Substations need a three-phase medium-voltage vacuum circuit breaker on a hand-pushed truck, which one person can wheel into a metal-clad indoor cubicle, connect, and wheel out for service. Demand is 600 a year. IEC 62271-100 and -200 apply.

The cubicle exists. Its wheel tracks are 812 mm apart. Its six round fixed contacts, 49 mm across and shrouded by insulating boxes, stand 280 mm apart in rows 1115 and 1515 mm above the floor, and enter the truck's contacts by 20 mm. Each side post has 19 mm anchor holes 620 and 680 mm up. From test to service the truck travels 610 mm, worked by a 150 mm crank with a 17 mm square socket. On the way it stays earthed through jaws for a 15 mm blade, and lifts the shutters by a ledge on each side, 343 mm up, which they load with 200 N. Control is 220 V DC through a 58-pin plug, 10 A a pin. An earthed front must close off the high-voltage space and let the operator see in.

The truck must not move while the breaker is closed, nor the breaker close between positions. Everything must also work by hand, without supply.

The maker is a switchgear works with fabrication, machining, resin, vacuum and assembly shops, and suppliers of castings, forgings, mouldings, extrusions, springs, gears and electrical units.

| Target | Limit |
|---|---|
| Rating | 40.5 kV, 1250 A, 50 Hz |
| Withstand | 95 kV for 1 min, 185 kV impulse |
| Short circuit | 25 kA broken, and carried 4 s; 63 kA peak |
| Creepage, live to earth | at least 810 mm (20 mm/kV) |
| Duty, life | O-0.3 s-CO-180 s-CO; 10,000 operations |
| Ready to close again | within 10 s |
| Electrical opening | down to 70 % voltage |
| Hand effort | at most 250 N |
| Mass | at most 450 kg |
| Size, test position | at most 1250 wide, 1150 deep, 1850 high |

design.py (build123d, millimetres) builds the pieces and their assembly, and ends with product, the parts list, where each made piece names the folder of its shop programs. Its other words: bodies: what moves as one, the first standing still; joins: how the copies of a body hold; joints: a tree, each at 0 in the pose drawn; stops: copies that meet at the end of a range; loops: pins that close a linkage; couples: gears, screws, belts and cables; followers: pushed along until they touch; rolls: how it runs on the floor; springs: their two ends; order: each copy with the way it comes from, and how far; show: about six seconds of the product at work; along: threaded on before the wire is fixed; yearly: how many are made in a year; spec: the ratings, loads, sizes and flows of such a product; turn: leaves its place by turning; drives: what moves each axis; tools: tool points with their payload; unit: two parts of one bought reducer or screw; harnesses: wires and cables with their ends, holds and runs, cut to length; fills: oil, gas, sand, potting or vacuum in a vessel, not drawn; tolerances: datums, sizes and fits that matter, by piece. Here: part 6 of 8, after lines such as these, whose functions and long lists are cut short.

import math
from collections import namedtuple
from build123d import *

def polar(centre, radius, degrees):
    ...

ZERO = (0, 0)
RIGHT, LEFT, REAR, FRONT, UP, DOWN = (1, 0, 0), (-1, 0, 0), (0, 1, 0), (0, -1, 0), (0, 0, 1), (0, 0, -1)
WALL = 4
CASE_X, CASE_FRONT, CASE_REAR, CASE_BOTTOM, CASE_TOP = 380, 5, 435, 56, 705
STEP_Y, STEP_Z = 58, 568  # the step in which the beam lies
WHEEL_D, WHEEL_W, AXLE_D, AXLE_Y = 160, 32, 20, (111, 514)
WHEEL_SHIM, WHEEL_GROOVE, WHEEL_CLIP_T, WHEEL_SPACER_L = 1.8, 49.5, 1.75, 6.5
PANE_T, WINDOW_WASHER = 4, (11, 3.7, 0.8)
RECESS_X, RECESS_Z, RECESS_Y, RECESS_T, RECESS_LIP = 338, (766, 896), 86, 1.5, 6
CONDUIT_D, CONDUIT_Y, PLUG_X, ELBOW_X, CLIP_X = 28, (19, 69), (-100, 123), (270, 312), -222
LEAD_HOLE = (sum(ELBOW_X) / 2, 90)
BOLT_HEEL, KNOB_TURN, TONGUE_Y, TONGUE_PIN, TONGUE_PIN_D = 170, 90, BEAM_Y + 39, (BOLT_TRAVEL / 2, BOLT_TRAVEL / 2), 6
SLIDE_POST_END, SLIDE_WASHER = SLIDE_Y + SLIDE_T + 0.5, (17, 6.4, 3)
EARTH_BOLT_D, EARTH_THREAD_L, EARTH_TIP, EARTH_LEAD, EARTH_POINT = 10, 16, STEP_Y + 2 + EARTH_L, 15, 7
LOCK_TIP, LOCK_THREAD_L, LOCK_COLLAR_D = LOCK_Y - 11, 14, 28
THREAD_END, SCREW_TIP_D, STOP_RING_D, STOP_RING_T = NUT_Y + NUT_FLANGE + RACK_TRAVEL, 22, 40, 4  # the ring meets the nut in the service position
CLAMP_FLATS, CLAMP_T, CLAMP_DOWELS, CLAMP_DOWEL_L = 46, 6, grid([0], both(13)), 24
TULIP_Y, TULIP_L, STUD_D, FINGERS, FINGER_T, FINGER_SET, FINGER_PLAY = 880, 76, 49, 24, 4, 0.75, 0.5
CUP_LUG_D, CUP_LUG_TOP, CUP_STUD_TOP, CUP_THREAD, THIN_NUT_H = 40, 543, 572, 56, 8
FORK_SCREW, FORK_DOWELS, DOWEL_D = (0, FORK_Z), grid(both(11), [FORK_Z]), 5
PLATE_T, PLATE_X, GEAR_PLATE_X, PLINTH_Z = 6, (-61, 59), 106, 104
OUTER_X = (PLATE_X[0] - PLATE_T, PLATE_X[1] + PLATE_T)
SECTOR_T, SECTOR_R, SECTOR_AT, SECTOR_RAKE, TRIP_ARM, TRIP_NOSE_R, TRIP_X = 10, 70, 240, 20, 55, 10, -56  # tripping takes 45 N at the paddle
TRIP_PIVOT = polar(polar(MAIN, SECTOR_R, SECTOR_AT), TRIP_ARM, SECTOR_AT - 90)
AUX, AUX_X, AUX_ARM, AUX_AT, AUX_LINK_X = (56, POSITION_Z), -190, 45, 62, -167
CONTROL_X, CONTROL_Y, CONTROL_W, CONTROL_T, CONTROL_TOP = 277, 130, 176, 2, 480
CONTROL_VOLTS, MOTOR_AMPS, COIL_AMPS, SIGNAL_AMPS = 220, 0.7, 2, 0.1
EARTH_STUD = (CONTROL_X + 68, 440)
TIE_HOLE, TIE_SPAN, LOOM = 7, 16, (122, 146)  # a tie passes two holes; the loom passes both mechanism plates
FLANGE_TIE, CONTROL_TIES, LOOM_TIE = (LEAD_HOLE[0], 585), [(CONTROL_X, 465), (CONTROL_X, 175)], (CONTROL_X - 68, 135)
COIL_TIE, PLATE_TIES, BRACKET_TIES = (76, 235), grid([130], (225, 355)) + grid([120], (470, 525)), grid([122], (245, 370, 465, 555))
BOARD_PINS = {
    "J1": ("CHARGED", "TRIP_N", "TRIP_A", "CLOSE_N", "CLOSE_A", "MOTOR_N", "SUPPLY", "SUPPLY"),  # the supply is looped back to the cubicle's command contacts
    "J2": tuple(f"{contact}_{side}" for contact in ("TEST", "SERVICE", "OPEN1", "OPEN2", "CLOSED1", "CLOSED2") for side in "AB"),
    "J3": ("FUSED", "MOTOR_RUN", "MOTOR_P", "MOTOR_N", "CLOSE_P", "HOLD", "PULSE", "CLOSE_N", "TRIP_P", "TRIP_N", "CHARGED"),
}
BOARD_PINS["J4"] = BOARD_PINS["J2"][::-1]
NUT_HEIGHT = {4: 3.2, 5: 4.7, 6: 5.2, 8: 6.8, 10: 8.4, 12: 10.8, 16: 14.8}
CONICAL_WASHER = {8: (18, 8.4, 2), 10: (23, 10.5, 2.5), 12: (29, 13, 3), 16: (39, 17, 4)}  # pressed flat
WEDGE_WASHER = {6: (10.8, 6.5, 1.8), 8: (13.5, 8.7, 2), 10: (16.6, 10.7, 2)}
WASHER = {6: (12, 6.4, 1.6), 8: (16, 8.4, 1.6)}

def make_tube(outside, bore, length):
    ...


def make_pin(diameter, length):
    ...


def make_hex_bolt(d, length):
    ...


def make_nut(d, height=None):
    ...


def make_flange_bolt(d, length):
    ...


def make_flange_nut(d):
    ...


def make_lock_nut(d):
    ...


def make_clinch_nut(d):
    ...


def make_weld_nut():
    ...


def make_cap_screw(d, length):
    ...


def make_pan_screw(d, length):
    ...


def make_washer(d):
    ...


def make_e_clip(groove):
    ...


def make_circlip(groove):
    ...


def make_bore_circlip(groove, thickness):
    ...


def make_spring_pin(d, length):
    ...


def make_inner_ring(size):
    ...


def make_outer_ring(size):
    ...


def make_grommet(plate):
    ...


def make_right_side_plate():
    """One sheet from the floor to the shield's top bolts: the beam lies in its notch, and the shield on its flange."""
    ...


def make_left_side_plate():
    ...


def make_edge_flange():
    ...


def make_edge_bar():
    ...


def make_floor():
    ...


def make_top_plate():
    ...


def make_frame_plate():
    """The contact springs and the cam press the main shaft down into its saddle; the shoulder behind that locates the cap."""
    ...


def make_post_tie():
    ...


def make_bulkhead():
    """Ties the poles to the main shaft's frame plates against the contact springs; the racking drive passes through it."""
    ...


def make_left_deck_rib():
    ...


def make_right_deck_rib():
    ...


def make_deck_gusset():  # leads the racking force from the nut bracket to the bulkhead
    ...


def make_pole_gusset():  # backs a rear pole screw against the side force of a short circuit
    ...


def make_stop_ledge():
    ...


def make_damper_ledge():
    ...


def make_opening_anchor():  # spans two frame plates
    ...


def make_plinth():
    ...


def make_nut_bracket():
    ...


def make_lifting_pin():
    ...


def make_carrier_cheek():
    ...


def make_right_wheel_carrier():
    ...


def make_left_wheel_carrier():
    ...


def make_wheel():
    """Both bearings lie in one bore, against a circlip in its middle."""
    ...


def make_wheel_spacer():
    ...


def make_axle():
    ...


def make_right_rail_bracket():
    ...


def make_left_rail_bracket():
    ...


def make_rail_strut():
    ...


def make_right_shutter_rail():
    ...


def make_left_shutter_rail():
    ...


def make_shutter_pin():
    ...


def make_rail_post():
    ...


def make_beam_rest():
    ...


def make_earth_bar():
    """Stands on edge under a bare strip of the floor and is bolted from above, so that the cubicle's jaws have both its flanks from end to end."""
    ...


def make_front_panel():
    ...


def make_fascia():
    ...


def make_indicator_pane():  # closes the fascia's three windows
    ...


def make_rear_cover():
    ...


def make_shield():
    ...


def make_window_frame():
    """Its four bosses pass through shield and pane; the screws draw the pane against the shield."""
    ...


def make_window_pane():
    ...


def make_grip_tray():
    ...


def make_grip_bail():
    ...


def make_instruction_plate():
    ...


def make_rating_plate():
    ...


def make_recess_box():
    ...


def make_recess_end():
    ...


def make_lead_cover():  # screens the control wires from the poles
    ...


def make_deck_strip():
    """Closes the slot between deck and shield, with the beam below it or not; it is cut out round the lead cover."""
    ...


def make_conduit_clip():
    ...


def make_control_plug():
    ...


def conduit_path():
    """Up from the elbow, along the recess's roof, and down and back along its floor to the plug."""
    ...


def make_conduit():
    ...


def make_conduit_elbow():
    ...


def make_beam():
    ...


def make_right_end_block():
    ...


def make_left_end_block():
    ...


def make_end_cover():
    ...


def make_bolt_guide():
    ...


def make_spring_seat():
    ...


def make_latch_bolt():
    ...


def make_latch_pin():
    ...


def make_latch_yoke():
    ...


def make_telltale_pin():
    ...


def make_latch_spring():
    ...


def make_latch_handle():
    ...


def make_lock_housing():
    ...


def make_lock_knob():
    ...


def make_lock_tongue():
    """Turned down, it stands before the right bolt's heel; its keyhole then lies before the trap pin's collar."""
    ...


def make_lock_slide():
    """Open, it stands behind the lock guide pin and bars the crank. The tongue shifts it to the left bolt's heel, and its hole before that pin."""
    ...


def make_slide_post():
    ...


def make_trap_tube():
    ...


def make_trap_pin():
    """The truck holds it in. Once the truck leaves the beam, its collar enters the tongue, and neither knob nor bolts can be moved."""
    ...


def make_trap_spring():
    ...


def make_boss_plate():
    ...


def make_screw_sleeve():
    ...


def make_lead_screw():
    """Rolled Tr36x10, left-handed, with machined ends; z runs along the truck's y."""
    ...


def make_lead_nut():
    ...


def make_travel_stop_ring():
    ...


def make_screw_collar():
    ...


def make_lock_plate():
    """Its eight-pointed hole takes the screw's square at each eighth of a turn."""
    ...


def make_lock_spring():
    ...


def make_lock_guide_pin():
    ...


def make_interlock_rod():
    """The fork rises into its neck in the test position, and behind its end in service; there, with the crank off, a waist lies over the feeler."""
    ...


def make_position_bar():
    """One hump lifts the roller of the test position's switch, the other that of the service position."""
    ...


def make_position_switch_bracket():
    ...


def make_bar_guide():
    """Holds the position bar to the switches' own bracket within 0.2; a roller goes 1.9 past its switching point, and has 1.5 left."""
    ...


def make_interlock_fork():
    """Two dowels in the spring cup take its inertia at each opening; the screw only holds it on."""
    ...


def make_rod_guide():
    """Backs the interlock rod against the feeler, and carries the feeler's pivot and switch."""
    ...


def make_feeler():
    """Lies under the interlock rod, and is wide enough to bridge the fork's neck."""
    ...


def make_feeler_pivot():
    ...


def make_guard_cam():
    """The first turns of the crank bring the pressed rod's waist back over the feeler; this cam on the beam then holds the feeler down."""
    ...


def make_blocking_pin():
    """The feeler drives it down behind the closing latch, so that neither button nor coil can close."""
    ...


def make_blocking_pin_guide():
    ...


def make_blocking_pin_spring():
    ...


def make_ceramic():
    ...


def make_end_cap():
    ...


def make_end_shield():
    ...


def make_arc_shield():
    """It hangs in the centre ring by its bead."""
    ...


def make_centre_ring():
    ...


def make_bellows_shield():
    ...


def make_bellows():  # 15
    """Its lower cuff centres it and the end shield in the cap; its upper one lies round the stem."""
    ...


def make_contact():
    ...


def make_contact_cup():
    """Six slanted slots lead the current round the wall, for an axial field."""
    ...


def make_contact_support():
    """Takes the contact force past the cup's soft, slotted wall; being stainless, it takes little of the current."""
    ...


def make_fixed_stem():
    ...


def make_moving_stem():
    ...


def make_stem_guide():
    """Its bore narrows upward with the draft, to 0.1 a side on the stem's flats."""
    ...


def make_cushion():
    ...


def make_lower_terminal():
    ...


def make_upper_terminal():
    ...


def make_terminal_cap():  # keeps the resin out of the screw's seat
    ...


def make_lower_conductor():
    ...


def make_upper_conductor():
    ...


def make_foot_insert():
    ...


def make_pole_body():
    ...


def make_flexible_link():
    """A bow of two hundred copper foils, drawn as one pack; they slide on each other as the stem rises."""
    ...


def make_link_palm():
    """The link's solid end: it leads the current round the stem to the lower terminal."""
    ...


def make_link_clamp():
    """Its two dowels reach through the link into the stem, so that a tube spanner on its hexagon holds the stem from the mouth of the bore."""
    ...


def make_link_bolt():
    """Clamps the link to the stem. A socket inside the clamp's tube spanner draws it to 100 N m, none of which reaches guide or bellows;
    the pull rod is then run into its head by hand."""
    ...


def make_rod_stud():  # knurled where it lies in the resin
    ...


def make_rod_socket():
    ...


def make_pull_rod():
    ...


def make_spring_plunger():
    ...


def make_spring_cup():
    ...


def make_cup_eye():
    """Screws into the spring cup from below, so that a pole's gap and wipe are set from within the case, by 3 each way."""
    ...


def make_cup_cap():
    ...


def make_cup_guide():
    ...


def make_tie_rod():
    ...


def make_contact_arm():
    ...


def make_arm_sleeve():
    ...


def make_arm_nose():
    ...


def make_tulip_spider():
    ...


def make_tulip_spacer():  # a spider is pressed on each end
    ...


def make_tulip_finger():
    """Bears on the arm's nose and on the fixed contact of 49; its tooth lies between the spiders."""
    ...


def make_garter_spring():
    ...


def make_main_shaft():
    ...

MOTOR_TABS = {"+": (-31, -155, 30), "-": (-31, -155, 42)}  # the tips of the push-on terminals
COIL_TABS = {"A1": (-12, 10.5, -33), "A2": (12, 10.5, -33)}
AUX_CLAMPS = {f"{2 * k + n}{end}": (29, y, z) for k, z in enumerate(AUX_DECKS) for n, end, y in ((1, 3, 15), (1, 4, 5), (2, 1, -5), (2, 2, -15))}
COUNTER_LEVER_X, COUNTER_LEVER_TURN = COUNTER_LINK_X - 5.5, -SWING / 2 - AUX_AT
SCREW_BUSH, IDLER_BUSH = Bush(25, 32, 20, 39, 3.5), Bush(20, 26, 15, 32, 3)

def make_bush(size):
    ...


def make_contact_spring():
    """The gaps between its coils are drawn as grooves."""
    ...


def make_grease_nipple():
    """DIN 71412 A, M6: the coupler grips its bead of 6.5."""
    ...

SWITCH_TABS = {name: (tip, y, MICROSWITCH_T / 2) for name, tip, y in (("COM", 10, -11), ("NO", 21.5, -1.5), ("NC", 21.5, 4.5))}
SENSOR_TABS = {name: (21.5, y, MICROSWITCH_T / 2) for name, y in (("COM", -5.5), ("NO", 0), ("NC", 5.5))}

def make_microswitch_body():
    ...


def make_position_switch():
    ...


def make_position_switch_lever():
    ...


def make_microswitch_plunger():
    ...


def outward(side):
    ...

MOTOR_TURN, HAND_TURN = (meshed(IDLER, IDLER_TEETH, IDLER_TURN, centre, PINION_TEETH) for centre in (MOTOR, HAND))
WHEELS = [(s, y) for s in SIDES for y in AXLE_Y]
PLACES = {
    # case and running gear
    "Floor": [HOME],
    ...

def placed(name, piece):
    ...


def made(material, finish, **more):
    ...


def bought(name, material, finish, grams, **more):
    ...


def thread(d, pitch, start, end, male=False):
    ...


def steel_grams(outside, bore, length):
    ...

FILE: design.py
SEALING = made("nickel alloy Kovar", "grey steel")  # shrinks with the alumina that it is brazed to
LOCK_THREAD = thread(8, 1.25, (0, 0, LOCK_TIP), (0, 0, LOCK_TIP + LOCK_THREAD_L), male=True)
CIRCLIP_20 = bought("shaft circlip DIN 471 20 x 1.2, groove 19 x 1.3", "spring steel", "blackened steel", 1.3, flexible=True)
LINED_BUSH = bought("wrapped bronze bush, PTFE-lined, 16 x 18 x 6", "bronze and PTFE", "bronze", 2.5)
LATCH_BUSH = bought("wrapped bronze bush, PTFE-lined, 16 x 18 x 8", "bronze and PTFE", "bronze", 3.3)
CONTACT_WASHER = bought("toothed contact washer NF E 25-511 Z M8", "spring steel", "zinc steel", steel_grams(*WASHER[8]))  # bites through the paint, and earths the shield
FOLDING_HANDLE = "recessed folding handle 84 x 136, sprung"
CAM_LOCK = "quarter-turn cam lock with wing knob and detent, M22"
LEAD_SCREW = "rolled lead screw Tr36x10 LH with bronze flange nut"
DAMPER = "industrial shock absorber M25 x 1.5, stroke 25, 136 N m"
HAND_CLUTCH = "one-way bearing CSK20PP, keyed, 20 x 47 x 14, 50 N m"
BACKSTOP_CLUTCH = "one-way bearing CSK30PP, keyed, 30 x 62 x 16, 138 N m"
GEAR_MOTOR = "worm gear motor 220 V DC 90 W, 15 rpm, 30 N m, with freewheel"
SOLENOID = "push solenoid 220 V DC 440 W pulse duty, 120 N, with freewheel diode, frame 50 x 36 x 31"  # 59 N at 70 % of its voltage
MICROSWITCH = "DC changeover switch of V3 size with blow-out magnet and 3 mm gap, bent common tab, pin plunger, 5 A 250 V DC, tabs 4.8"
ROLLER_SWITCH = "DC changeover switch of V3 size with blow-out magnet and 3 mm gap, hinged roller lever, 5 A 250 V DC, three end tabs 4.8"
AUXILIARY_SWITCH = "rotary auxiliary switch, 10 NO 10 NC, 250 V 10 A"
STROKE_COUNTER = "mechanical stroke counter, 5 digits, with arm of 45"


def every(*names):
    return [f"{name}-{k + 1}" for name in names for k in range(len(PLACES[name]))]


def share(k, count, *names):
    """The copies that belong to number k of count like units: poles, arms, wheels or sides."""
    return [copy for name in names for copy in every(name)[(k - 1) * len(PLACES[name]) // count: k * len(PLACES[name]) // count]]


def joined(how, hosts, copies):
    """Joins the copies to the hosts, an even share to each."""
    hosts = [hosts] if isinstance(hosts, str) else hosts
    return [[copy, hosts[k * len(hosts) // len(copies)], how] for k, copy in enumerate(copies)]


def hinge(name, base, at, axis=RIGHT, moves=None, **more):
    return {"name": name, "type": "hinge", "on": base, "moves": moves or name, "at": at, "axis": axis, **more}


def slide(name, base, at, axis, start, end, moves=None, **more):
    return {"name": name, "type": "slide", "on": base, "moves": moves or name, "at": at, "axis": axis, "range": [start, end], **more}


def spring(copy, base, start, body, end):
    return {"copy": copy, "from": [base, start], "to": [body, end]}


# ---------------------------------------------------------------- wiring

POWER_WIRE, SIGNAL_WIRE, EARTH_WIRE = "1.5 mm2 black", "1 mm2 grey", "2.5 mm2 green-yellow"
TRUNK_OFF, BRANCH_OFF, TWIG_OFF = 10, 6, 4.5  # from a plate to the middle of a bundle that is tied to it
FEED_AMPS = {"SUPPLY": MOTOR_AMPS + COIL_AMPS, "MOTOR": MOTOR_AMPS, "CLOSE": COIL_AMPS, "TRIP": COIL_AMPS, "CHARGED": SIGNAL_AMPS}
SIGNAL_CONTACTS = {"TEST": ("test.COM", "test.NO"), "SERVICE": ("service.COM", "service.NO"), "OPEN1": ("aux.41", "aux.42"), "OPEN2": ("aux.61", "aux.62"),
                   "CLOSED1": ("aux.73", "aux.74"), "CLOSED2": ("aux.93", "aux.94")}


def headers(*refs):
    """Screw plugs, wired after the loom is threaded."""
    return {ref: {"board": "Control board-1", "ref": ref, "fitted_in_place": True} for ref in refs}


def header_pin(ref, net):
    return f"{ref}.{BOARD_PINS[ref].index(net) + 1}"


def terminals(name, k, by, pins, out):
    tips = {pin: (PLACES[name][k - 1] * Pos(tip)).position for pin, tip in pins.items()}
    return {"on": f"{name}-{k}", "by": by, "at": tuple(sum(tips.values(), Vector()) / len(tips)), "out": out, "pins": {pin: tuple(tip) for pin, tip in tips.items()}}


def tie(copy, at, along=UP):
    return {"tie": copy, "at": at, "along": along}


def control_lead():
    """From the plug, through conduit, elbow and top plate, to the board and the earth stud."""
    path, (x, y) = conduit_path(), LEAD_HOLE
    conduit = [tuple(path @ (k / 48)) for k in reversed(range(48))]
    return {
        "name": "Control lead", "after": "@shield",
        "ends": {"plug": {"on": "Control plug-1", "drawn": "Control plug-1", "by": "heavy-duty 58", "amps": 10, "at": tuple(path @ 1), "out": LEFT}, **headers("J1", "J2"),
                 "earth": {"on": "Earth stud-1", "by": "ring M5", "at": (EARTH_STUD[0], CONTROL_Y - NUT_HEIGHT[5], EARTH_STUD[1]), "out": LEFT, "row": FRONT}},
        "holds": {"flange": tie("Top plate-1", (FLANGE_TIE[0], STEP_Y + WALL + TRUNK_OFF, FLANGE_TIE[1]), DOWN),
                  "plate": tie("Control plate-1", (CONTROL_X, CONTROL_Y - TRUNK_OFF, CONTROL_TIES[0][1]), DOWN)},
        "runs": [{"via": ["plug", 0, *conduit, (x, CONDUIT_Y[1], RECESS_Z[0]), (x, y, CASE_TOP), "flange"], "in": "Conduit-1", "dressed": True},
                 {"via": ["flange", 145, "plate"], "cover": "ties"}, ["plate", 90, "J1"], ["plate", 90, "J2"], ["plate", 80, "earth"]],
        "wires": [*[[net, f"plug.{k}", f"J1.{k}", POWER_WIRE, FEED_AMPS[net.split("_")[0]]] for k, net in enumerate(BOARD_PINS["J1"], 1)],
                  *[[net, f"plug.{10 + k}", f"J2.{k}", SIGNAL_WIRE, SIGNAL_AMPS] for k, net in enumerate(BOARD_PINS["J2"], 1)], ["PE", "plug.40", "earth.1", EARTH_WIRE]],
    }


def mechanism_loom():
    """From the board, under the motor and through both mechanism plates, then up the switch bracket."""
    circuits = [(MOTOR_AMPS, [("FUSED", header_pin("J3", "FUSED"), "limit.COM"), ("MOTOR_RUN", "limit.NO", header_pin("J3", "MOTOR_RUN")),
                              ("MOTOR_P", header_pin("J3", "MOTOR_P"), "motor.+"), ("MOTOR_N", "motor.-", header_pin("J3", "MOTOR_N"))]),
                (COIL_AMPS, [("PULSE", header_pin("J3", "PULSE"), "charged.COM"), ("ARMED", "charged.NC", "interlock.COM"), ("READY", "interlock.NO", "aux.21"),
                             ("CLOSE_COIL", "aux.22", "close.A1"), ("CLOSE_N", "close.A2", header_pin("J3", "CLOSE_N"))]),
                (COIL_AMPS, [("TRIP_P", header_pin("J3", "TRIP_P"), "aux.13"), ("TRIP_COIL", "aux.14", "trip.A1"), ("TRIP_N", "trip.A2", header_pin("J3", "TRIP_N"))]),
                (SIGNAL_AMPS, [("CLOSE_P", header_pin("J3", "CLOSE_P"), "aux.33"), ("HOLD", "aux.34", header_pin("J3", "HOLD")), ("CHARGED", "limit.NC", header_pin("J3", "CHARGED"))]),
                (SIGNAL_AMPS, [(f"{name}_{side}", header_pin("J4", f"{name}_{side}"), end) for name, ends in SIGNAL_CONTACTS.items() for side, end in zip("AB", ends)])]
    wires = [[*wire, POWER_WIRE if amps > SIGNAL_AMPS else SIGNAL_WIRE, amps] for amps, circuit in circuits for wire in circuit]
    clamps = {pin: at for pin, at in AUX_CLAMPS.items() if any(f"aux.{pin}" in wire for wire in wires)}
    return {
        "name": "Mechanism loom", "after": "Feeler pivot-1",
        "ends": {**headers("J3", "J4"), "motor": terminals("Charging motor", 1, "spade 6.3", MOTOR_TABS, FRONT),
                 "trip": terminals("Release coil", 1, "spade 4.8", COIL_TABS, DOWN), "close": terminals("Release coil", 2, "spade 4.8", COIL_TABS, DOWN),
                 "limit": terminals("Motor switch", 1, "spade 4.8", SWITCH_TABS, FRONT), "charged": terminals("Motor switch", 2, "spade 4.8", SWITCH_TABS, FRONT),
                 "test": terminals("Position switch", 1, "spade 4.8", SENSOR_TABS, REAR), "service": terminals("Position switch", 2, "spade 4.8", SENSOR_TABS, FRONT),
                 "interlock": terminals("Interlock switch", 1, "spade 4.8", SWITCH_TABS, RIGHT), "aux": terminals("Auxiliary switch", 1, "ferrule", clamps, REAR)},
        "holds": {"board": tie("Control plate-1", (CONTROL_X, CONTROL_Y - TRUNK_OFF, CONTROL_TIES[1][1]), DOWN),
                  "foot": tie("Control plate-1", (LOOM_TIE[0], CONTROL_Y - TRUNK_OFF, LOOM_TIE[1]), LEFT),
                  "between": {"at": (-10, *LOOM), "along": LEFT}, "outside": {"at": (OUTER_X[0] - 35, *LOOM), "along": LEFT},
                  "coils": tie("Left mechanism plate-1", (PLATE_X[0] + TWIG_OFF, *COIL_TIE)),
                  **{f"plate {k}": tie("Left mechanism plate-1", (OUTER_X[0] - BRANCH_OFF, *at)) for k, at in enumerate(PLATE_TIES, 1)},
                  **{f"bracket {k}": tie("Switch bracket-1", (AUX_X - off, *at)) for k, (at, off) in enumerate(zip(BRACKET_TIES, (TRUNK_OFF, TRUNK_OFF, TWIG_OFF, TWIG_OFF)), 1)}},
        "runs": [["J3", 80, "board"], ["J4", 80, "board"], {"via": ["board", 90, "foot"], "cover": "ties"}, ["foot", 110, (178, 68, 140), "motor"],
                 {"via": ["foot", 0, (148, LOOM[0], 124), (OUTER_X[1] + 15, *LOOM), "between", 0, (PLATE_X[0], *LOOM), "outside"], "cover": "ties", "dressed": True},
                 {"via": ["outside", 150, "bracket 1", 128, "bracket 2"], "cover": "ties"}, ["between", 120, "coils"], ["coils", 90, "trip"], ["coils", 125, "close"],
                 ["outside", 95, "plate 1", 135, "plate 2", 62, "limit"], ["plate 2", 64, "charged"], ["bracket 2", 100, "aux"], ["bracket 2", 100, "bracket 3", 95, "bracket 4"],
                 ["bracket 4", 130, (-175, 150, 625), "test"], ["bracket 4", 135, (-175, 165, 625), "service"],
                 ["plate 2", 118, "plate 3", 56, "plate 4", 134, (-74, 122, 550), (-48, 124, 578), (-40, 108, 600), "interlock"]],
        "wires": wires,
    }


# ---------------------------------------------------------------- order of assembly

POLES, HANDS = (1, 2, 3), ((1, -1, "Left"), (2, 1, "Right"))
SIDE_PLATES = ("Left side plate", "Right side plate")
SHAFT_LEVERS = ("Pole crank", "Spring lever", "Latch sector", "Roller lever", "Switch crank")


def put(copies, way=None, travel=60, **more):
    step = {"put": [copies] if isinstance(copies, str) else copies, **more}
    return {**step, "from": way, "travel": travel} if way else step


def led(copies, *moves):
    """Brings the copies in round corners; the moves run from their place outward."""
    return put(copies, path=[[travel * part for part in way] for way, travel in moves])


def unit(name, steps, way=None, travel=60, **more):
    """Builds a group aside, then puts it in."""
    return [{"group": name, "steps": steps}, put(f"@{name}", way, travel, **more)]


def clinched(name):
    """Each self-clinching nut is pressed in from its own side of the sheet."""
    return [put(copy, tuple(place.z_axis.direction), 20) for copy, place in zip(every(name), PLACES[name])]


def frame_steps():
    top = [put("Top plate-1"), *clinched("Top plate nut"), put("Nut bracket-1", DOWN), put(every("Left deck rib", "Right deck rib"), DOWN), put(every("Deck gusset", "Pole gusset"), DOWN),
           put("Rod guide-1", REAR), put("Lead cover-1", UP), put("Deck strip-1", UP)]
    steps = [put("Floor-1"), *clinched("Floor nut"), *unit("plinth", [put("Plinth-1"), put(every("Plinth nut"), DOWN)], UP), put(every("Frame plate"), UP),
             put(["Stop ledge-1", "Damper ledge-1", *every("Opening anchor")], REAR), put("Post tie-1", UP), put("Bulkhead-1", UP), *unit("top", top, UP)]
    for k, s, hand in HANDS:
        steps += [put(f"{hand} side plate-1", outward(s)), put(f"Edge flange-{k}", outward(s)), put(f"Edge bar-{k}", FRONT), put(f"Carrier cheek-{k}", outward(s)),
                  put([f"{hand} wheel carrier-1", f"{hand} rail bracket-1", *share(k, 2, "Lifting pin", "Rail strut")], outward(s), 100)]
    for k, (s, _) in enumerate(WHEELS, 1):
        rings = [put([f"Wheel bearing outer ring-{n}", f"Wheel bearing inner ring-{n}"], way) for n, way in ((2 * k - 1, LEFT), (2 * k, RIGHT))]
        spacers = [put(copy, way) for copy, way in zip(share(k, 4, "Wheel spacer"), (LEFT, RIGHT))]
        steps += [*unit(f"wheel {k}", [put(f"Wheel-{k}"), put(f"Wheel circlip-{k}", LEFT), rings[0], put(f"Wheel shim-{k}", RIGHT), rings[1], *spacers], DOWN, 150),
                  put(f"Axle-{k}", outward(s), 80), put(f"Axle circlip-{k}", outward(-s), 10)]
    for k, s, hand in HANDS:
        steps += [*unit(f"rail {k}", [put(f"{hand} shutter rail-1"), put(share(k, 2, "Rail stud", "Shutter pin"), outward(s), 100), put(f"Rail post-{k}", DOWN)], outward(s), 100),
                  put(share(k, 2, "Rail nut"), outward(-s), 15), put(share(k, 2, "Rail post bolt"), UP, 30), led(share(k, 2, "Rail post nut"), (DOWN, 15), (REAR, 110)),
                  put(f"Beam rest-{k}", outward(s)), put(f"Beam rest bolt-{k}", outward(s)), put(f"Beam rest nut-{k}", outward(-s))]
    return [*steps, put("Lead grommet-1", UP, 80), put("Earth bar-1", DOWN, 30), *[led(every(name), (UP, 60), (RIGHT, 30), (FRONT, 420)) for name in ("Earth bar washer", "Earth bar bolt")],
            led("Lead nut-1", (REAR, 55), (DOWN, 170), (FRONT, 350)), *[led(every(name), (REAR, 30), (DOWN, 170), (FRONT, 350)) for name in ("Lead nut washer", "Lead nut screw")],
            led("Grease nipple-1", (RIGHT, 20), (DOWN, 130), (FRONT, 300)),
            *unit("fork stop", [put("Fork stop bolt-1"), put("Fork stop nut-1", REAR)], path=[(0, -18, 0), (0, 0, -31), (0, -380, 0)]), put("Fork stop nut-2", REAR, 100),
            *[led(copies, (REAR, 30), (DOWN, 90), (FRONT, 200)) for copies in (every("Interlock switch", "Interlock switch plunger"), every("Interlock switch screw"))]]


def main_shaft_steps():
    weldment = [put("Main shaft-1"), *[put(copy, LEFT, 400) for copy in ("Pole crank-2", "Latch sector-1", "Switch crank-1", "Spring lever-1", "Pole crank-1")],
                *[put(copy, RIGHT, 400) for copy in ("Roller lever-1", "Spring lever-2", "Pole crank-3")]]
    shaft = [*unit("shaft weldment", weldment), *[put(f"Opening pin-{k}", outward(s), 80) for k, s, _ in HANDS],
             put("Switch link pin-1", RIGHT), put("Switch link-1", RIGHT), put("Switch link clip-1", FRONT, 20),
             *unit("cam roller", [put("Cam roller-1"), put("Cam roller bearing-1", RIGHT)], FRONT), put("Cam roller pin-1", RIGHT)]
    return [put(["Damper body-1", "Damper rod-1"], DOWN, 80), put("Damper nut-1", DOWN, 90), put("Stop bolt-1", UP, 70), put("Stop nut-1", DOWN, 30),
            put(every("Closing buffer"), DOWN, 30), led(every("Buffer nut"), (UP, 15), (REAR, 100)),
            led(share(1, 2, "Bearing shell"), (UP, 25), (FRONT, 320)), *unit("main shaft", shaft, path=[(0, 0, 18), (0, -420, 0)]),
            *[led(copies, (UP, 55), (FRONT, 350)) for copies in (share(2, 2, "Bearing shell"), every("Bearing cap"), every("Bearing cap washer"), every("Bearing cap screw"))],
            put(every("Eye bolt"), UP, 80), led(every("Eye bolt nut"), (DOWN, 60), (FRONT, 320)),
            *[led(f"Opening spring-{k}", (outward(s), 30), (REAR, 100)) for k, s, _ in HANDS], put(every("Cup guide"), UP, 100),
            put(every("Cup guide washer"), UP), put(every("Cup guide screw"), UP), led(every("Cup guide nut"), (DOWN, 155), (FRONT, 360))]


def pole_steps(k):
    def own(*names):
        return share(k, 3, *names)

    low, high = 2 * k - 1, 2 * k
    fixed = [put(own("Fixed stem")), *[put(copy, DOWN, 140) for copy in (f"End cap-{high}", f"End shield-{high}", f"Getter-{k}", f"Contact cup-{high}", f"Contact support-{high}", f"Contact-{high}")]]
    bottle = [put(f"End cap-{low}"), put(f"End shield-{low}", UP), put(own("Bellows"), UP), put(own("Bellows shield"), UP), put(own("Moving stem"), DOWN, 140),
              put(f"Contact cup-{low}", UP), put(f"Contact support-{low}", UP), put(f"Contact-{low}", UP), put(f"Ceramic-{low}", UP, 140), put(own("Centre ring"), UP),
              put(own("Arc shield"), UP), put(f"Ceramic-{high}", UP, 140), *unit(f"fixed contact {k}", fixed, UP, 140)]
    cartridge = [put(own("Spring cup")), put(own("Contact spring"), UP, 140), put(own("Spring plunger"), UP), put(own("Cup cap"), UP, 90), put(own("Adjusting nut"), UP),
                 *unit(f"cup eye {k}", [put(own("Cup eye")), put(own("Cup eye nut"), UP)], DOWN)]
    rod = [put(own("Rod stud", "Rod socket")), put(own("Pull rod"), in_place="poured")]
    pole = [*unit(f"interrupter {k}", bottle), put(own("Stem guide"), DOWN, 180), put(own("Cushion"), in_place="poured"),
            *unit(f"upper terminal {k}", [put(own("Upper terminal")), put(own("Upper conductor"), REAR)], UP),
            *[put(own(name), UP, 100) for name in ("Terminal washer", "Terminal screw", "Terminal cap")],
            *unit(f"lower terminal {k}", [put(own("Lower terminal")), put(own("Lower conductor"), REAR)], DOWN, 120),
            put(own("Foot insert"), DOWN), put(own("Pole body"), in_place="poured"),
            *unit(f"link {k}", [put(own("Link palm")), put(own("Flexible link"), FRONT)], DOWN, 420),
            *[put(own(name), DOWN, 420) for name in ("Link washer", "Link screw")],
            *unit(f"link clamp {k}", [put(own("Link clamp")), put(own("Clamp dowel"), UP)], DOWN, 420), *[put(own(name), DOWN, 420) for name in ("Link clamp washer", "Link bolt")],
            *unit(f"pull rod {k}", rod, DOWN, 420), *unit(f"spring cup {k}", cartridge, DOWN)]
    rows = ((DOWN, 195), (FRONT, 120), (LEFT if k > 1 else RIGHT, 14), (FRONT, 130)), ((DOWN, 100), (REAR, 100))  # before and behind the bulkhead
    screws = [led(own(name)[row::2], *moves) for name in ("Pole washer", "Pole screw") for row, moves in enumerate(rows)]
    return [put(own("Toggle link"), path=[(0, 0, 8), (0, -400, 0)]), *unit(f"pole {k}", pole, UP, 230), *screws,
            led(own("Toggle pin"), (LEFT if k > 1 else RIGHT, 56), (UP, 12), (FRONT, 400)), put(own("Toggle clip"), FRONT, 400)]

def mechanism_steps():
    def bearing(k, way):
        return put([f"Camshaft bearing outer ring-{k}", f"Camshaft bearing inner ring-{k}"], way)

    def crank(k, way, *steps):
        return [*unit(f"crank {k}", [*steps, put(f"Crank pin-{k}", way)], way), put(f"Camshaft pin-{2 + k}", FRONT, 90)]

    def closing_spring(k, way):
        return [*unit(f"crank roller {k}", [put(f"Crank roller-{k}"), put(f"Crank roller bearing-{k}", way)], way),
                *[put(f"{name}-{k}", way) for name in ("Crank washer", "Crank bolt", "Closing spring")]]

    releases = [put("Release bracket-1"), *clinched("Release bracket nut"), put(every("Button guide"), REAR), put(every("Release coil", "Coil plunger"), REAR), put(every("Coil screw"), FRONT),
                put(every("Button spring"), FRONT), put(every("Button rod", "Close button rod"), FRONT, 90), put(every("Button clip"), UP), put(["Open button-1", "Close button-1"], FRONT)]
    half_shaft = [put("Half shaft-1"), put("Trip paddle-1", LEFT), put("Paddle pin-1", PLACES["Paddle pin"][0].z_axis.direction, 40), put("Hook pin-2", RIGHT),
                  *unit("closing latch", [put("Closing latch-1"), put(["Closing latch bush-1", "Hook pin-3"], LEFT)], RIGHT), put(every("Half shaft clip"), UP)]
    blocker = [put("Blocking pin guide-1"), put("Blocking pin spring-1", LEFT), put("Blocking pin-1", UP, 100), put("Blocking pin clip-1", LEFT)]
    lockout = [put(["Lockout pivot-1", "Lockout post-1"], LEFT), *unit("lockout lever", [put("Lockout lever-1"), put("Lockout pin-1", LEFT), put("Lockout hook-1", RIGHT)], LEFT),
               put("Lockout clip-1", UP, 20), put("Lockout spring-1", in_place="opened")]
    trip = [put("Trip cheek-1"), put(every("Trip cheek dowel", "Trip roller pin"), RIGHT), *unit("trip roller", [put("Trip roller-1"), put("Trip roller bush-1", RIGHT)], RIGHT),
            *unit("trip latch plate", [put("Trip latch-1"), put("Trip latch bush-1", RIGHT)], RIGHT), put("Trip cheek-2", RIGHT)]
    cage = [put("Left mechanism plate-1"), put("Bearing housing-1", LEFT), put(["Half shaft bush-1", "Trip pivot-1"], RIGHT), put("Trip pivot nut-1", LEFT), *unit("half shaft", half_shaft, RIGHT),
            *unit("trip latch", trip, path=[(14, 0, 0), (0, 200, 0)], turn={"at": (TRIP_X, *TRIP_PIVOT), "axis": RIGHT, "angle": 30}), put("Trip pivot clip-1", UP), put("Hook pin-1", RIGHT),
            *unit("counter", [put(["Counter-1", "Counter arm-1"]), put("Switch link pin-4", RIGHT)], LEFT), put(every("Counter screw"), RIGHT),
            put(every("Plate spacer", "Closing anchor", "Tension bar", "Spring bar"), RIGHT, 120), put(share(1, 2, "Plate screw"), LEFT),
            put(every("Trip latch spring", "Half shaft spring", "Closing latch spring"), in_place="opened"), *unit("releases", releases, FRONT, 100),
            *unit("right plate", [put("Right mechanism plate-1"), put("Bearing housing-2", RIGHT), put([*every("Gear spacer"), "Pinion bush-1", "Half shaft bush-2"], RIGHT), put(share(1, 2, "Gear plate screw"), LEFT),
                                  *lockout, *unit("blocking pin", blocker, LEFT), put(every("Blocking guide screw"), RIGHT)], RIGHT, 130),
            put(share(2, 2, "Plate screw", "Release bracket screw"), RIGHT), put(share(1, 2, "Release bracket screw"), LEFT),
            put("Closing cam-1", UP, 160), *unit("catch arm", [put("Catch arm-1"), put("Catch roller-1", RIGHT), put("Catch roller nut-1", LEFT)], UP, 100),
            *unit("backstop", [put("Backstop arm-1"), put("Backstop key-1", RIGHT), put(["Backstop outer ring-1", "Backstop inner ring-1"], RIGHT), put("Backstop sleeve-1", RIGHT)], UP, 100),
            put("Backstop bolt-1", RIGHT, 40), put("Backstop nut-1", LEFT), *unit("camshaft", [put("Camshaft-1"), put("Camshaft key-1", REAR, 20)], LEFT, 220),
            bearing(1, LEFT), bearing(2, RIGHT), put("Crank shim-1", LEFT), put(share(1, 2, "Camshaft pin"), REAR, 90), *crank(1, LEFT, put("Crank disc-1")),
            *[put(share(k, 2, "Motor switch", "Motor switch plunger"), LEFT) for k in (1, 2)], put(every("Motor switch screw", "Flag pivot", "Flag post"), LEFT),
            *unit("charge flag", [put("Charge flag-1"), put(["Flag pin-1", "Hook pin-4"], RIGHT)], LEFT, 100), put("Flag clip-1", FRONT, 20), put("Flag spring-1", in_place="opened"),
            led("Counter link-1", (RIGHT, 10), (REAR, 200)), put("Switch link clip-4", FRONT, 20),
            *[put(f"Plate grommet-{k}", outward(s)) for k, s, _ in HANDS],
            put("Crank shim-2", RIGHT),
            *unit("charging wheel", [put("Charging wheel-1"), put("Charging wheel bush-1", RIGHT), put("Ratchet-1", RIGHT), put(every("Ratchet pin"), RIGHT)], RIGHT),
            put("Ratchet shim-1", RIGHT),
            *unit("hand lever", [put("Hand lever-1"), put("Lever key-1", RIGHT), put(["Hand clutch outer ring-1", "Hand clutch inner ring-1"], RIGHT),
                                 *unit("hand pinion", [put("Hand pinion-1"), put("Pinion key-1", (0, *polar(ZERO, 1, HAND_TURN)), 20)], RIGHT)], RIGHT),
            put(["Hand lever stop-1", "Idler axle-1"], RIGHT), *unit("idler", [put("Idler gear-1"), put("Idler bush-1", LEFT), put("Idler bush-2", RIGHT)], RIGHT),
            *unit("gear plate", [put("Gear plate-1"), put("Pinion bush-2", RIGHT)], RIGHT), put(share(2, 2, "Gear plate screw"), RIGHT),
            *unit("motor", [put(["Charging motor-1", "Motor shaft-1"]), put("Motor pinion-1", LEFT), put("Motor pinion pin-1", (0, *polar(ZERO, 1, MOTOR_TURN)))], RIGHT),
            put(every("Motor washer"), RIGHT), put(every("Motor screw"), RIGHT, 70), put("Gear guard-1", FRONT, 100), put(every("Gear guard screw"), RIGHT),
            *crank(2, RIGHT, put("Drive crank-1"), put("Pawl post-1", RIGHT),
                   *unit("drive pawl", [put("Drive pawl-1"), put("Hook pin-5", RIGHT)], LEFT), put("Pawl pivot-1", LEFT), put("Pawl spring-1", in_place="opened")),
            *closing_spring(1, LEFT), *closing_spring(2, RIGHT),
            *[step for k in (1, 2) for step in unit(f"tension bolt {k}", [put(f"Tension bolt-{k}"), put(f"Tension nut-{k}", DOWN, 70)], path=[(0, 0, 55), (0, 25, 0)])]]
    control = [put("Control plate-1"), put(every("Board standoff", "Earth stud"), REAR), put(["Control board-1", "Earth nut-1"], FRONT), put([*every("Board screw"), "Earth nut-2"], FRONT)]
    switch = [put("Switch bracket-1"), *clinched("Switch bracket nut"), put(["Auxiliary switch-1", "Switch spindle-1"], LEFT, 120), put(every("Auxiliary switch screw"), RIGHT),
              *[step for k in (1, 2) for step in unit(f"switch lever {k}", [put(f"Switch lever-{k}"), put(f"Switch link pin-{k + 1}", RIGHT)], RIGHT, 100)],
              put("Position flag-1", RIGHT), put(every("Spindle pin")[:2], FRONT), put("Spindle pin-3", (0, *polar(ZERO, 1, COUNTER_LEVER_TURN)))]
    return [*unit("interlock fork", [put("Interlock fork-1"), put(every("Fork dowel"), REAR)], path=[(0, -13, 0), (0, 0, -40), (0, -300, 0)]),
            *[led(every(name), (FRONT, 30), (DOWN, 20), (FRONT, 300)) for name in ("Fork washer", "Fork screw")],
            *unit("mechanism", cage, FRONT, 320), put(every("Mechanism bolt"), UP, 70),
            *unit("control plate", control, path=[(0, 0, 40), (-4, 0, 0), (0, -200, 0)]), put(every("Control plate screw"), UP),
            *unit("auxiliary switch", switch, path=[(-45, 0, 0), (0, 0, -100), (0, -150, 0)]), put(every("Switch bracket screw"), FRONT),
            put(["Switch link clip-2", "Switch link clip-3"], FRONT, 110)]


def beam_steps():
    beam = [put("Beam-1"), put(every("Spring seat", "Screw sleeve", "Position bar", "Guard cam", "Slide post", "Trap tube"), REAR, 80), put("Boss plate-1", FRONT)]
    for k, s, hand in HANDS:
        bolt = [put(f"Latch yoke-{k}"), put([f"Latch bolt-{k}", f"Latch pin-{k}"], outward(-s), 90), *[put("Telltale pin-1", DOWN)] * (s > 0),
                put(f"Latch spring-{k}", outward(-s), 100), put(f"Bolt guide-{k}", outward(-s))]
        beam += [*unit(f"bolt {k}", bolt, REAR, 120), put(f"{hand} end block-1", outward(s), 80), put(f"End cover-{k}", outward(s)), put(share(k, 2, "End cover screw"), outward(s))]
    beam += [put(every("End block bolt", "Bolt guide bolt"), FRONT), put(every("Latch handle"), FRONT), put(every("Latch handle screw"), REAR),
             put(["Lock housing-1", "Lock knob-1"], FRONT), put("Lock housing nut-1", REAR), put("Trap spring-1", REAR), put("Trap pin-1", REAR),
             *unit("lock tongue", [put("Lock tongue-1"), put("Tongue pin-1", REAR)], REAR), put("Lock tongue washer-1", REAR), put("Lock tongue screw-1", REAR),
             led("Lock slide-1", (REAR, 35), (UP, 10), (REAR, 60)), put(every("Slide washer"), REAR), put(every("Slide screw"), REAR),
             put("Screw bush-1", FRONT), put("Screw bush-2", REAR), put("Lead screw-1", REAR, 140), put("Screw collar-1", FRONT), put("Collar pin-1", RIGHT), put("Lock spring-1", FRONT),
             *unit("lock plate", [put("Lock plate-1"), put(["Lock guide pin-1", "Interlock rod-1"], REAR), put(every("Lock plate nut"), FRONT)], FRONT, 920), put("Lock pin clip-1", LEFT, 20)]
    sensors = [put("Position switch bracket-1"), put(every("Position switch", "Position switch plunger", "Position switch lever"), RIGHT), put(every("Position switch screw"), RIGHT),
               put("Bar guide-1", LEFT), put(every("Bar guide screw"), LEFT)]
    return [*unit("beam", beam, FRONT, 920), put("Travel stop ring-1", REAR), put("Travel stop circlip-1", REAR),
            *unit("position switches", sensors, path=[(0, -2, 0), (-16, 0, 0), (0, 0, -95), (10, 0, 0), (0, -300, 0)]),
            led(every("Position bracket screw"), (FRONT, 20), (DOWN, 95), (FRONT, 300)),
            led("Feeler-1", (RIGHT, 300), (DOWN, 50), (FRONT, 200)), led("Feeler pivot-1", (REAR, 35), (DOWN, 45), (FRONT, 200))]


def arm_steps(k):
    def own(*names):
        return share(k, 6, *names)

    fingers = [put(copy, (math.cos(math.tau * n / FINGERS), 0, -math.sin(math.tau * n / FINGERS)), 20) for n, copy in enumerate(own("Tulip finger"))]
    tulip = [put(f"Tulip spider-{2 * k - 1}"), put(own("Tulip spacer"), REAR), put(f"Tulip spider-{2 * k}", REAR), *fingers, put(own("Garter spring"), in_place="wound")]
    arm = [put(own("Contact arm")), put(own("Arm sleeve"), in_place="poured")]
    return [put(own("Arm tie rod"), REAR), *unit(f"arm {k}", arm, REAR, 520), put(own("Arm nose"), REAR, 100), *unit(f"tulip {k}", tulip, REAR, 100),
            put(own("Arm washer"), REAR), put(own("Arm nut"), REAR)]


def cover_steps():
    recess = [put("Recess box-1"), *clinched("Recess end nut"), put(every("Recess end"), FRONT, 100), *[put(share(k, 2, "Recess end screw"), outward(-s)) for k, s, _ in HANDS],
              put("Conduit clip-1", FRONT), put("Conduit elbow-1", FRONT, 100), put(every("Elbow screw"), DOWN), put("Conduit-1", in_place="threaded"), led("Control plug-1", (RIGHT, 16), (FRONT, 100))]
    shield = [put("Shield-1"), put(every("Window frame", "Instruction plate", "Rating plate"), FRONT), put(every("Window pane"), REAR), put(every("Window washer"), REAR), put(every("Window screw"), REAR),
              put(every("Handle tray", "Handle bail"), FRONT), put(every("Handle screw"), FRONT), put(every("Handle nut"), REAR),
              *unit("recess", recess, REAR), put(every("Recess washer"), FRONT), put(every("Recess bolt"), FRONT), put(every("Recess nut"), REAR, 100)]
    return [*unit("shield", shield, FRONT, 150),
            put(every("Shield washer"), FRONT), put(every("Shield bolt"), FRONT), put(every("Shield nut"), REAR),
            *unit("front panel", [put("Front panel-1"), *unit("fascia", [put("Fascia-1"), put("Indicator pane-1", REAR)], FRONT), put(every("Fascia screw"), REAR)], FRONT, 100),
            put(every("Front panel screw"), FRONT, 90), put(every("Front panel bolt"), DOWN, 30),
            put("Rear cover-1", REAR, 480), put(every("Rear cover screw"), REAR)]


if __name__ == "__main__":
    assembly = Compound(children=[
        *placed("Floor", make_floor()),  # Floor
        *placed("Floor nut", make_clinch_nut(6)),  # Floor nut
        *placed("Left side plate", make_left_side_plate()),  # Left side plate
        *placed("Right side plate", make_right_side_plate()),  # Right side plate
        *placed("Edge flange", make_edge_flange()),  # Edge flange
        *placed("Top plate", make_top_plate()),  # Top plate
        *placed("Top plate nut", make_clinch_nut(6)),  # Top plate nut
        *placed("Edge bar", make_edge_bar()),  # Edge bar
        *placed("Frame plate", make_frame_plate()),  # Frame plate
        *placed("Post tie", make_post_tie()),  # Post tie
        *placed("Bulkhead", make_bulkhead()),  # Bulkhead
        *placed("Left deck rib", make_left_deck_rib()),  # Left deck rib
        *placed("Right deck rib", make_right_deck_rib()),  # Right deck rib
        *placed("Deck gusset", make_deck_gusset()),  # Deck gusset
        *placed("Pole gusset", make_pole_gusset()),  # Pole gusset
        *placed("Stop ledge", make_stop_ledge()),  # Stop ledge
        *placed("Damper ledge", make_damper_ledge()),  # Damper ledge
        *placed("Opening anchor", make_opening_anchor()),  # Opening anchor
        *placed("Plinth", make_plinth()),  # Plinth
        *placed("Plinth nut", make_weld_nut()),  # Plinth nut
        *placed("Nut bracket", make_nut_bracket()),  # Nut bracket
        *placed("Lifting pin", make_lifting_pin()),  # Lifting pin
        *placed("Carrier cheek", make_carrier_cheek()),  # Carrier cheek
        *placed("Left wheel carrier", make_left_wheel_carrier()),  # Left wheel carrier
        *placed("Right wheel carrier", make_right_wheel_carrier()),  # Right wheel carrier
        *placed("Left rail bracket", make_left_rail_bracket()),  # Left rail bracket
        *placed("Right rail bracket", make_right_rail_bracket()),  # Right rail bracket
        *placed("Rail strut", make_rail_strut()),  # Rail strut
        *placed("Left shutter rail", make_left_shutter_rail()),  # Left shutter rail
        *placed("Right shutter rail", make_right_shutter_rail()),  # Right shutter rail
        *placed("Shutter pin", make_shutter_pin()),  # Shutter pin
        *placed("Rail post", make_rail_post()),  # Rail post
        *placed("Rail stud", make_pin(8, 20)),  # Rail stud
        *placed("Rail nut", make_flange_nut(8)),  # Rail nut
        *placed("Rail post bolt", make_hex_bolt(8, 20)),  # Rail post bolt
        *placed("Rail post nut", make_flange_nut(8)),  # Rail post nut
        *placed("Wheel", make_wheel()),  # Wheel
        *placed("Wheel circlip", make_bore_circlip(WHEEL_GROOVE, WHEEL_CLIP_T)),  # Wheel circlip
        *placed("Wheel shim", make_tube(28, AXLE_D + 0.1, WHEEL_SHIM)),  # Wheel shim
        *placed("Wheel bearing outer ring", make_outer_ring("6204")),  # Wheel bearing outer ring
        *placed("Wheel bearing inner ring", make_inner_ring("6204")),  # Wheel bearing inner ring
        *placed("Wheel spacer", make_wheel_spacer()),  # Wheel spacer
        *placed("Axle", make_axle()),  # Axle
        *placed("Axle circlip", make_circlip(19)),  # Axle circlip
        *placed("Beam rest", make_beam_rest()),  # Beam rest
        *placed("Beam rest bolt", make_hex_bolt(10, 20)),  # Beam rest bolt
        *placed("Beam rest nut", make_flange_nut(10)),  # Beam rest nut
        *placed("Earth bar", make_earth_bar()),  # Earth bar
        *placed("Earth bar washer", make_tube(*CONICAL_WASHER[EARTH_BOLT_D])),  # Earth bar washer
        *placed("Earth bar bolt", make_hex_bolt(EARTH_BOLT_D, 20)),  # Earth bar bolt
        *placed("Front panel", make_front_panel()),  # Front panel
        *placed("Front panel screw", make_flange_bolt(6, 12)),  # Front panel screw
        *placed("Front panel bolt", make_flange_bolt(6, 12)),  # Front panel bolt
        *placed("Fascia", make_fascia()),  # Fascia
        *placed("Indicator pane", make_indicator_pane()),  # Indicator pane
        *placed("Fascia screw", make_pan_screw(3.5, 9.5)),  # Fascia screw
        *placed("Rear cover", make_rear_cover()),  # Rear cover
        *placed("Rear cover screw", make_flange_bolt(6, 12)),  # Rear cover screw
        *placed("Shield", make_shield()),  # Shield
        *placed("Shield washer", make_washer(8)),  # Shield washer
        *placed("Shield bolt", make_hex_bolt(8, 20)),  # Shield bolt
        *placed("Shield nut", make_flange_nut(8)),  # Shield nut
        *placed("Window frame", make_window_frame()),  # Window frame
        *placed("Window pane", make_window_pane()),  # Window pane
        *placed("Window washer", make_tube(*WINDOW_WASHER)),  # Window washer
        *placed("Window screw", make_pan_screw(3.5, 9.5)),  # Window screw
        *placed("Handle tray", make_grip_tray()),  # Handle tray
        *placed("Handle bail", make_grip_bail()),  # Handle bail
        *placed("Handle screw", make_pan_screw(4, 10)),  # Handle screw
        *placed("Handle nut", make_lock_nut(4)),  # Handle nut
        *placed("Instruction plate", make_instruction_plate()),  # Instruction plate
        *placed("Rating plate", make_rating_plate()),  # Rating plate
        *placed("Recess box", make_recess_box()),  # Recess box
        *placed("Recess end", make_recess_end()),  # Recess end
        *placed("Recess end screw", make_pan_screw(5, 6)),  # Recess end screw
        *placed("Recess end nut", make_clinch_nut(5)),  # Recess end nut
        *placed("Recess washer", make_washer(8)),  # Recess washer
        *placed("Recess bolt", make_hex_bolt(8, 16)),  # Recess bolt
        *placed("Recess nut", make_flange_nut(8)),  # Recess nut
        *placed("Lead cover", make_lead_cover()),  # Lead cover
        *placed("Deck strip", make_deck_strip()),  # Deck strip
        *placed("Lead grommet", make_grommet(WALL)),  # Lead grommet
        *placed("Conduit clip", make_conduit_clip()),  # Conduit clip
        *placed("Conduit elbow", make_conduit_elbow()),  # Conduit elbow
        *placed("Elbow screw", make_pan_screw(4, 10)),  # Elbow screw
        *placed("Conduit", make_conduit()),  # Conduit
        *placed("Control plug", make_control_plug()),  # Control plug
        *placed("Beam", make_beam()),  # Beam
        *placed("Spring seat", make_spring_seat()),  # Spring seat
        *placed("Screw sleeve", make_screw_sleeve()),  # Screw sleeve
        *placed("Position bar", make_position_bar()),  # Position bar
        *placed("Guard cam", make_guard_cam()),  # Guard cam
        *placed("Slide post", make_slide_post()),  # Slide post
        *placed("Trap tube", make_trap_tube()),  # Trap tube
        *placed("Boss plate", make_boss_plate()),  # Boss plate
        *placed("Left end block", make_left_end_block()),  # Left end block
        *placed("Right end block", make_right_end_block()),  # Right end block
        *placed("End block bolt", make_hex_bolt(8, 16)),  # End block bolt
        *placed("End cover", make_end_cover()),  # End cover
        *placed("End cover screw", make_pan_screw(5, 10)),  # End cover screw
        *placed("Bolt guide", make_bolt_guide()),  # Bolt guide
        *placed("Bolt guide bolt", make_hex_bolt(8, 20)),  # Bolt guide bolt
        *placed("Latch bolt", make_latch_bolt()),  # Latch bolt
        *placed("Latch pin", make_latch_pin()),  # Latch pin
        *placed("Latch yoke", make_latch_yoke()),  # Latch yoke
        *placed("Telltale pin", make_telltale_pin()),  # Telltale pin
        *placed("Latch spring", make_latch_spring()),  # Latch spring
        *placed("Latch handle", make_latch_handle()),  # Latch handle
        *placed("Latch handle screw", make_cap_screw(5, 16)),  # Latch handle screw
        *placed("Lock housing", make_lock_housing()),  # Lock housing
        *placed("Lock knob", make_lock_knob()),  # Lock knob
        *placed("Lock housing nut", make_nut(22, 5)),  # Lock housing nut
        *placed("Lock tongue", make_lock_tongue()),  # Lock tongue
        *placed("Lock tongue washer", make_tube(15, 5.3, 1.2)),  # Lock tongue washer
        *placed("Lock tongue screw", make_pan_screw(5, 10)),  # Lock tongue screw
        *placed("Tongue pin", make_pin(TONGUE_PIN_D, 12)),  # Tongue pin
        *placed("Lock slide", make_lock_slide()),  # Lock slide
        *placed("Slide washer", make_tube(*SLIDE_WASHER)),  # Slide washer
        *placed("Slide screw", make_cap_screw(6, 16)),  # Slide screw
        *placed("Trap pin", make_trap_pin()),  # Trap pin
        *placed("Trap spring", make_trap_spring()),  # Trap spring
        *placed("Screw bush", make_bush(SCREW_BUSH)),  # Screw bush
        *placed("Lead screw", make_lead_screw()),  # Lead screw
        *placed("Lead nut", make_lead_nut()),  # Lead nut
        *placed("Lead nut washer", make_tube(*WEDGE_WASHER[10])),  # Lead nut washer
        *placed("Lead nut screw", make_cap_screw(10, 25)),  # Lead nut screw
        *placed("Grease nipple", make_grease_nipple()),  # Grease nipple
        *placed("Screw collar", make_screw_collar()),  # Screw collar
        *placed("Collar pin", make_spring_pin(5, 40)),  # Collar pin
        *placed("Lock plate", make_lock_plate()),  # Lock plate
        *placed("Lock guide pin", make_lock_guide_pin()),  # Lock guide pin
        *placed("Interlock rod", make_interlock_rod()),  # Interlock rod
        *placed("Lock plate nut", make_lock_nut(8)),  # Lock plate nut
        *placed("Lock spring", make_lock_spring()),  # Lock spring
        *placed("Lock pin clip", make_e_clip(9)),  # Lock pin clip
        *placed("Travel stop ring", make_travel_stop_ring()),  # Travel stop ring
        *placed("Travel stop circlip", make_circlip(SCREW_TIP_D - 1)),  # Travel stop circlip
        *placed("Position switch bracket", make_position_switch_bracket()),  # Position switch bracket
        *placed("Position bracket screw", make_cap_screw(4, 12)),  # Position bracket screw
        *placed("Position switch", make_position_switch()),  # Position switch
        *placed("Position switch plunger", make_microswitch_plunger()),  # Position switch plunger
        *placed("Position switch lever", make_position_switch_lever()),  # Position switch lever
        *placed("Position switch screw", make_cap_screw(3, 16)),  # Position switch screw
        *placed("Bar guide", make_bar_guide()),  # Bar guide
        *placed("Bar guide screw", make_pan_screw(3, 12)),  # Bar guide screw
        *placed("Interlock fork", make_interlock_fork()),  # Interlock fork
        *placed("Fork dowel", make_pin(DOWEL_D, 16)),  # Fork dowel
        *placed("Fork washer", make_tube(*WEDGE_WASHER[8])),  # Fork washer
        *placed("Fork screw", make_cap_screw(8, 20)),  # Fork screw
        *placed("Fork stop bolt", make_hex_bolt(10, 100)),  # Fork stop bolt
        *placed("Fork stop nut", make_nut(10)),  # Fork stop nut
        *placed("Rod guide", make_rod_guide()),  # Rod guide
        *placed("Feeler", make_feeler()),  # Feeler
        *placed("Feeler pivot", make_feeler_pivot()),  # Feeler pivot
        *placed("Interlock switch", make_microswitch_body()),  # Interlock switch
        *placed("Interlock switch plunger", make_microswitch_plunger()),  # Interlock switch plunger
        *placed("Interlock switch screw", make_cap_screw(3, 16)),  # Interlock switch screw
        *placed("Blocking pin guide", make_blocking_pin_guide()),  # Blocking pin guide
        *placed("Blocking guide screw", make_cap_screw(5, 12)),  # Blocking guide screw
        *placed("Blocking pin", make_blocking_pin()),  # Blocking pin
        *placed("Blocking pin spring", make_blocking_pin_spring()),  # Blocking pin spring
        *placed("Blocking pin clip", make_e_clip(8)),  # Blocking pin clip
        *placed("Ceramic", make_ceramic()),  # Ceramic
        *placed("End cap", make_end_cap()),  # End cap
        *placed("End shield", make_end_shield()),  # End shield
        *placed("Centre ring", make_centre_ring()),  # Centre ring
        *placed("Arc shield", make_arc_shield()),  # Arc shield
        *placed("Getter", make_tube(58, 46, 0.5)),  # Getter
        *placed("Bellows", make_bellows()),  # Bellows
        *placed("Bellows shield", make_bellows_shield()),  # Bellows shield
        *placed("Fixed stem", make_fixed_stem()),  # Fixed stem
        *placed("Moving stem", make_moving_stem()),  # Moving stem
        *placed("Contact cup", make_contact_cup()),  # Contact cup
        *placed("Contact support", make_contact_support()),  # Contact support
        *placed("Contact", make_contact()),  # Contact
        *placed("Stem guide", make_stem_guide()),  # Stem guide
        *placed("Cushion", make_cushion()),  # Cushion
        *placed("Lower terminal", make_lower_terminal()),  # Lower terminal
        *placed("Upper terminal", make_upper_terminal()),  # Upper terminal
        *placed("Terminal washer", make_tube(*CONICAL_WASHER[16])),  # Terminal washer
        *placed("Terminal screw", make_cap_screw(16, 80)),  # Terminal screw
        *placed("Terminal cap", make_terminal_cap()),  # Terminal cap
        *placed("Lower conductor", make_lower_conductor()),  # Lower conductor
        *placed("Upper conductor", make_upper_conductor()),  # Upper conductor
        *placed("Foot insert", make_foot_insert()),  # Foot insert
        *placed("Pole body", make_pole_body()),  # Pole body
        *placed("Pole washer", make_tube(*CONICAL_WASHER[12])),  # Pole washer
        *placed("Pole screw", make_cap_screw(12, 25)),  # Pole screw
        *placed("Flexible link", make_flexible_link()),  # Flexible link
        *placed("Link palm", make_link_palm()),  # Link palm
        *placed("Link washer", make_tube(*CONICAL_WASHER[8])),  # Link washer
        *placed("Link screw", make_cap_screw(8, 35)),  # Link screw
        *placed("Link clamp", make_link_clamp()),  # Link clamp
        *placed("Clamp dowel", make_pin(DOWEL_D, CLAMP_DOWEL_L)),  # Clamp dowel
        *placed("Link clamp washer", make_tube(*CONICAL_WASHER[16])),  # Link clamp washer
        *placed("Link bolt", make_link_bolt()),  # Link bolt
        *placed("Pull rod", make_pull_rod()),  # Pull rod
        *placed("Rod stud", make_rod_stud()),  # Rod stud
        *placed("Rod socket", make_rod_socket()),  # Rod socket
        *placed("Adjusting nut", make_nut(16, THIN_NUT_H)),  # Adjusting nut
        *placed("Spring plunger", make_spring_plunger()),  # Spring plunger
        *placed("Contact spring", make_contact_spring()),  # Contact spring
        *placed("Spring cup", make_spring_cup()),  # Spring cup
        *placed("Cup eye", make_cup_eye()),  # Cup eye
        *placed("Cup eye nut", make_nut(16, THIN_NUT_H)),  # Cup eye nut
        *placed("Cup cap", make_cup_cap()),  # Cup cap
        *placed("Cup guide", make_cup_guide()),  # Cup guide
        *placed("Cup guide washer", make_washer(6)),  # Cup guide washer
        *placed("Cup guide screw", make_cap_screw(6, 25)),  # Cup guide screw
        *placed("Cup guide nut", make_lock_nut(6)),  # Cup guide nut
        *placed("Contact arm", make_contact_arm()),  # Contact arm
        *placed("Arm sleeve", make_arm_sleeve()),  # Arm sleeve
        *placed("Arm nose", make_arm_nose()),  # Arm nose
        *placed("Arm tie rod", make_tie_rod()),  # Arm tie rod
        *placed("Arm washer", make_tube(*CONICAL_WASHER[16])),  # Arm washer
        *placed("Arm nut", make_nut(16)),  # Arm nut
        *placed("Tulip spider", make_tulip_spider()),  # Tulip spider
        *placed("Tulip spacer", make_tulip_spacer()),  # Tulip spacer
        *placed("Tulip finger", make_tulip_finger()),  # Tulip finger
        *placed("Garter spring", make_garter_spring()),  # Garter spring
        *placed("Main shaft", make_main_shaft()),  # Main shaft
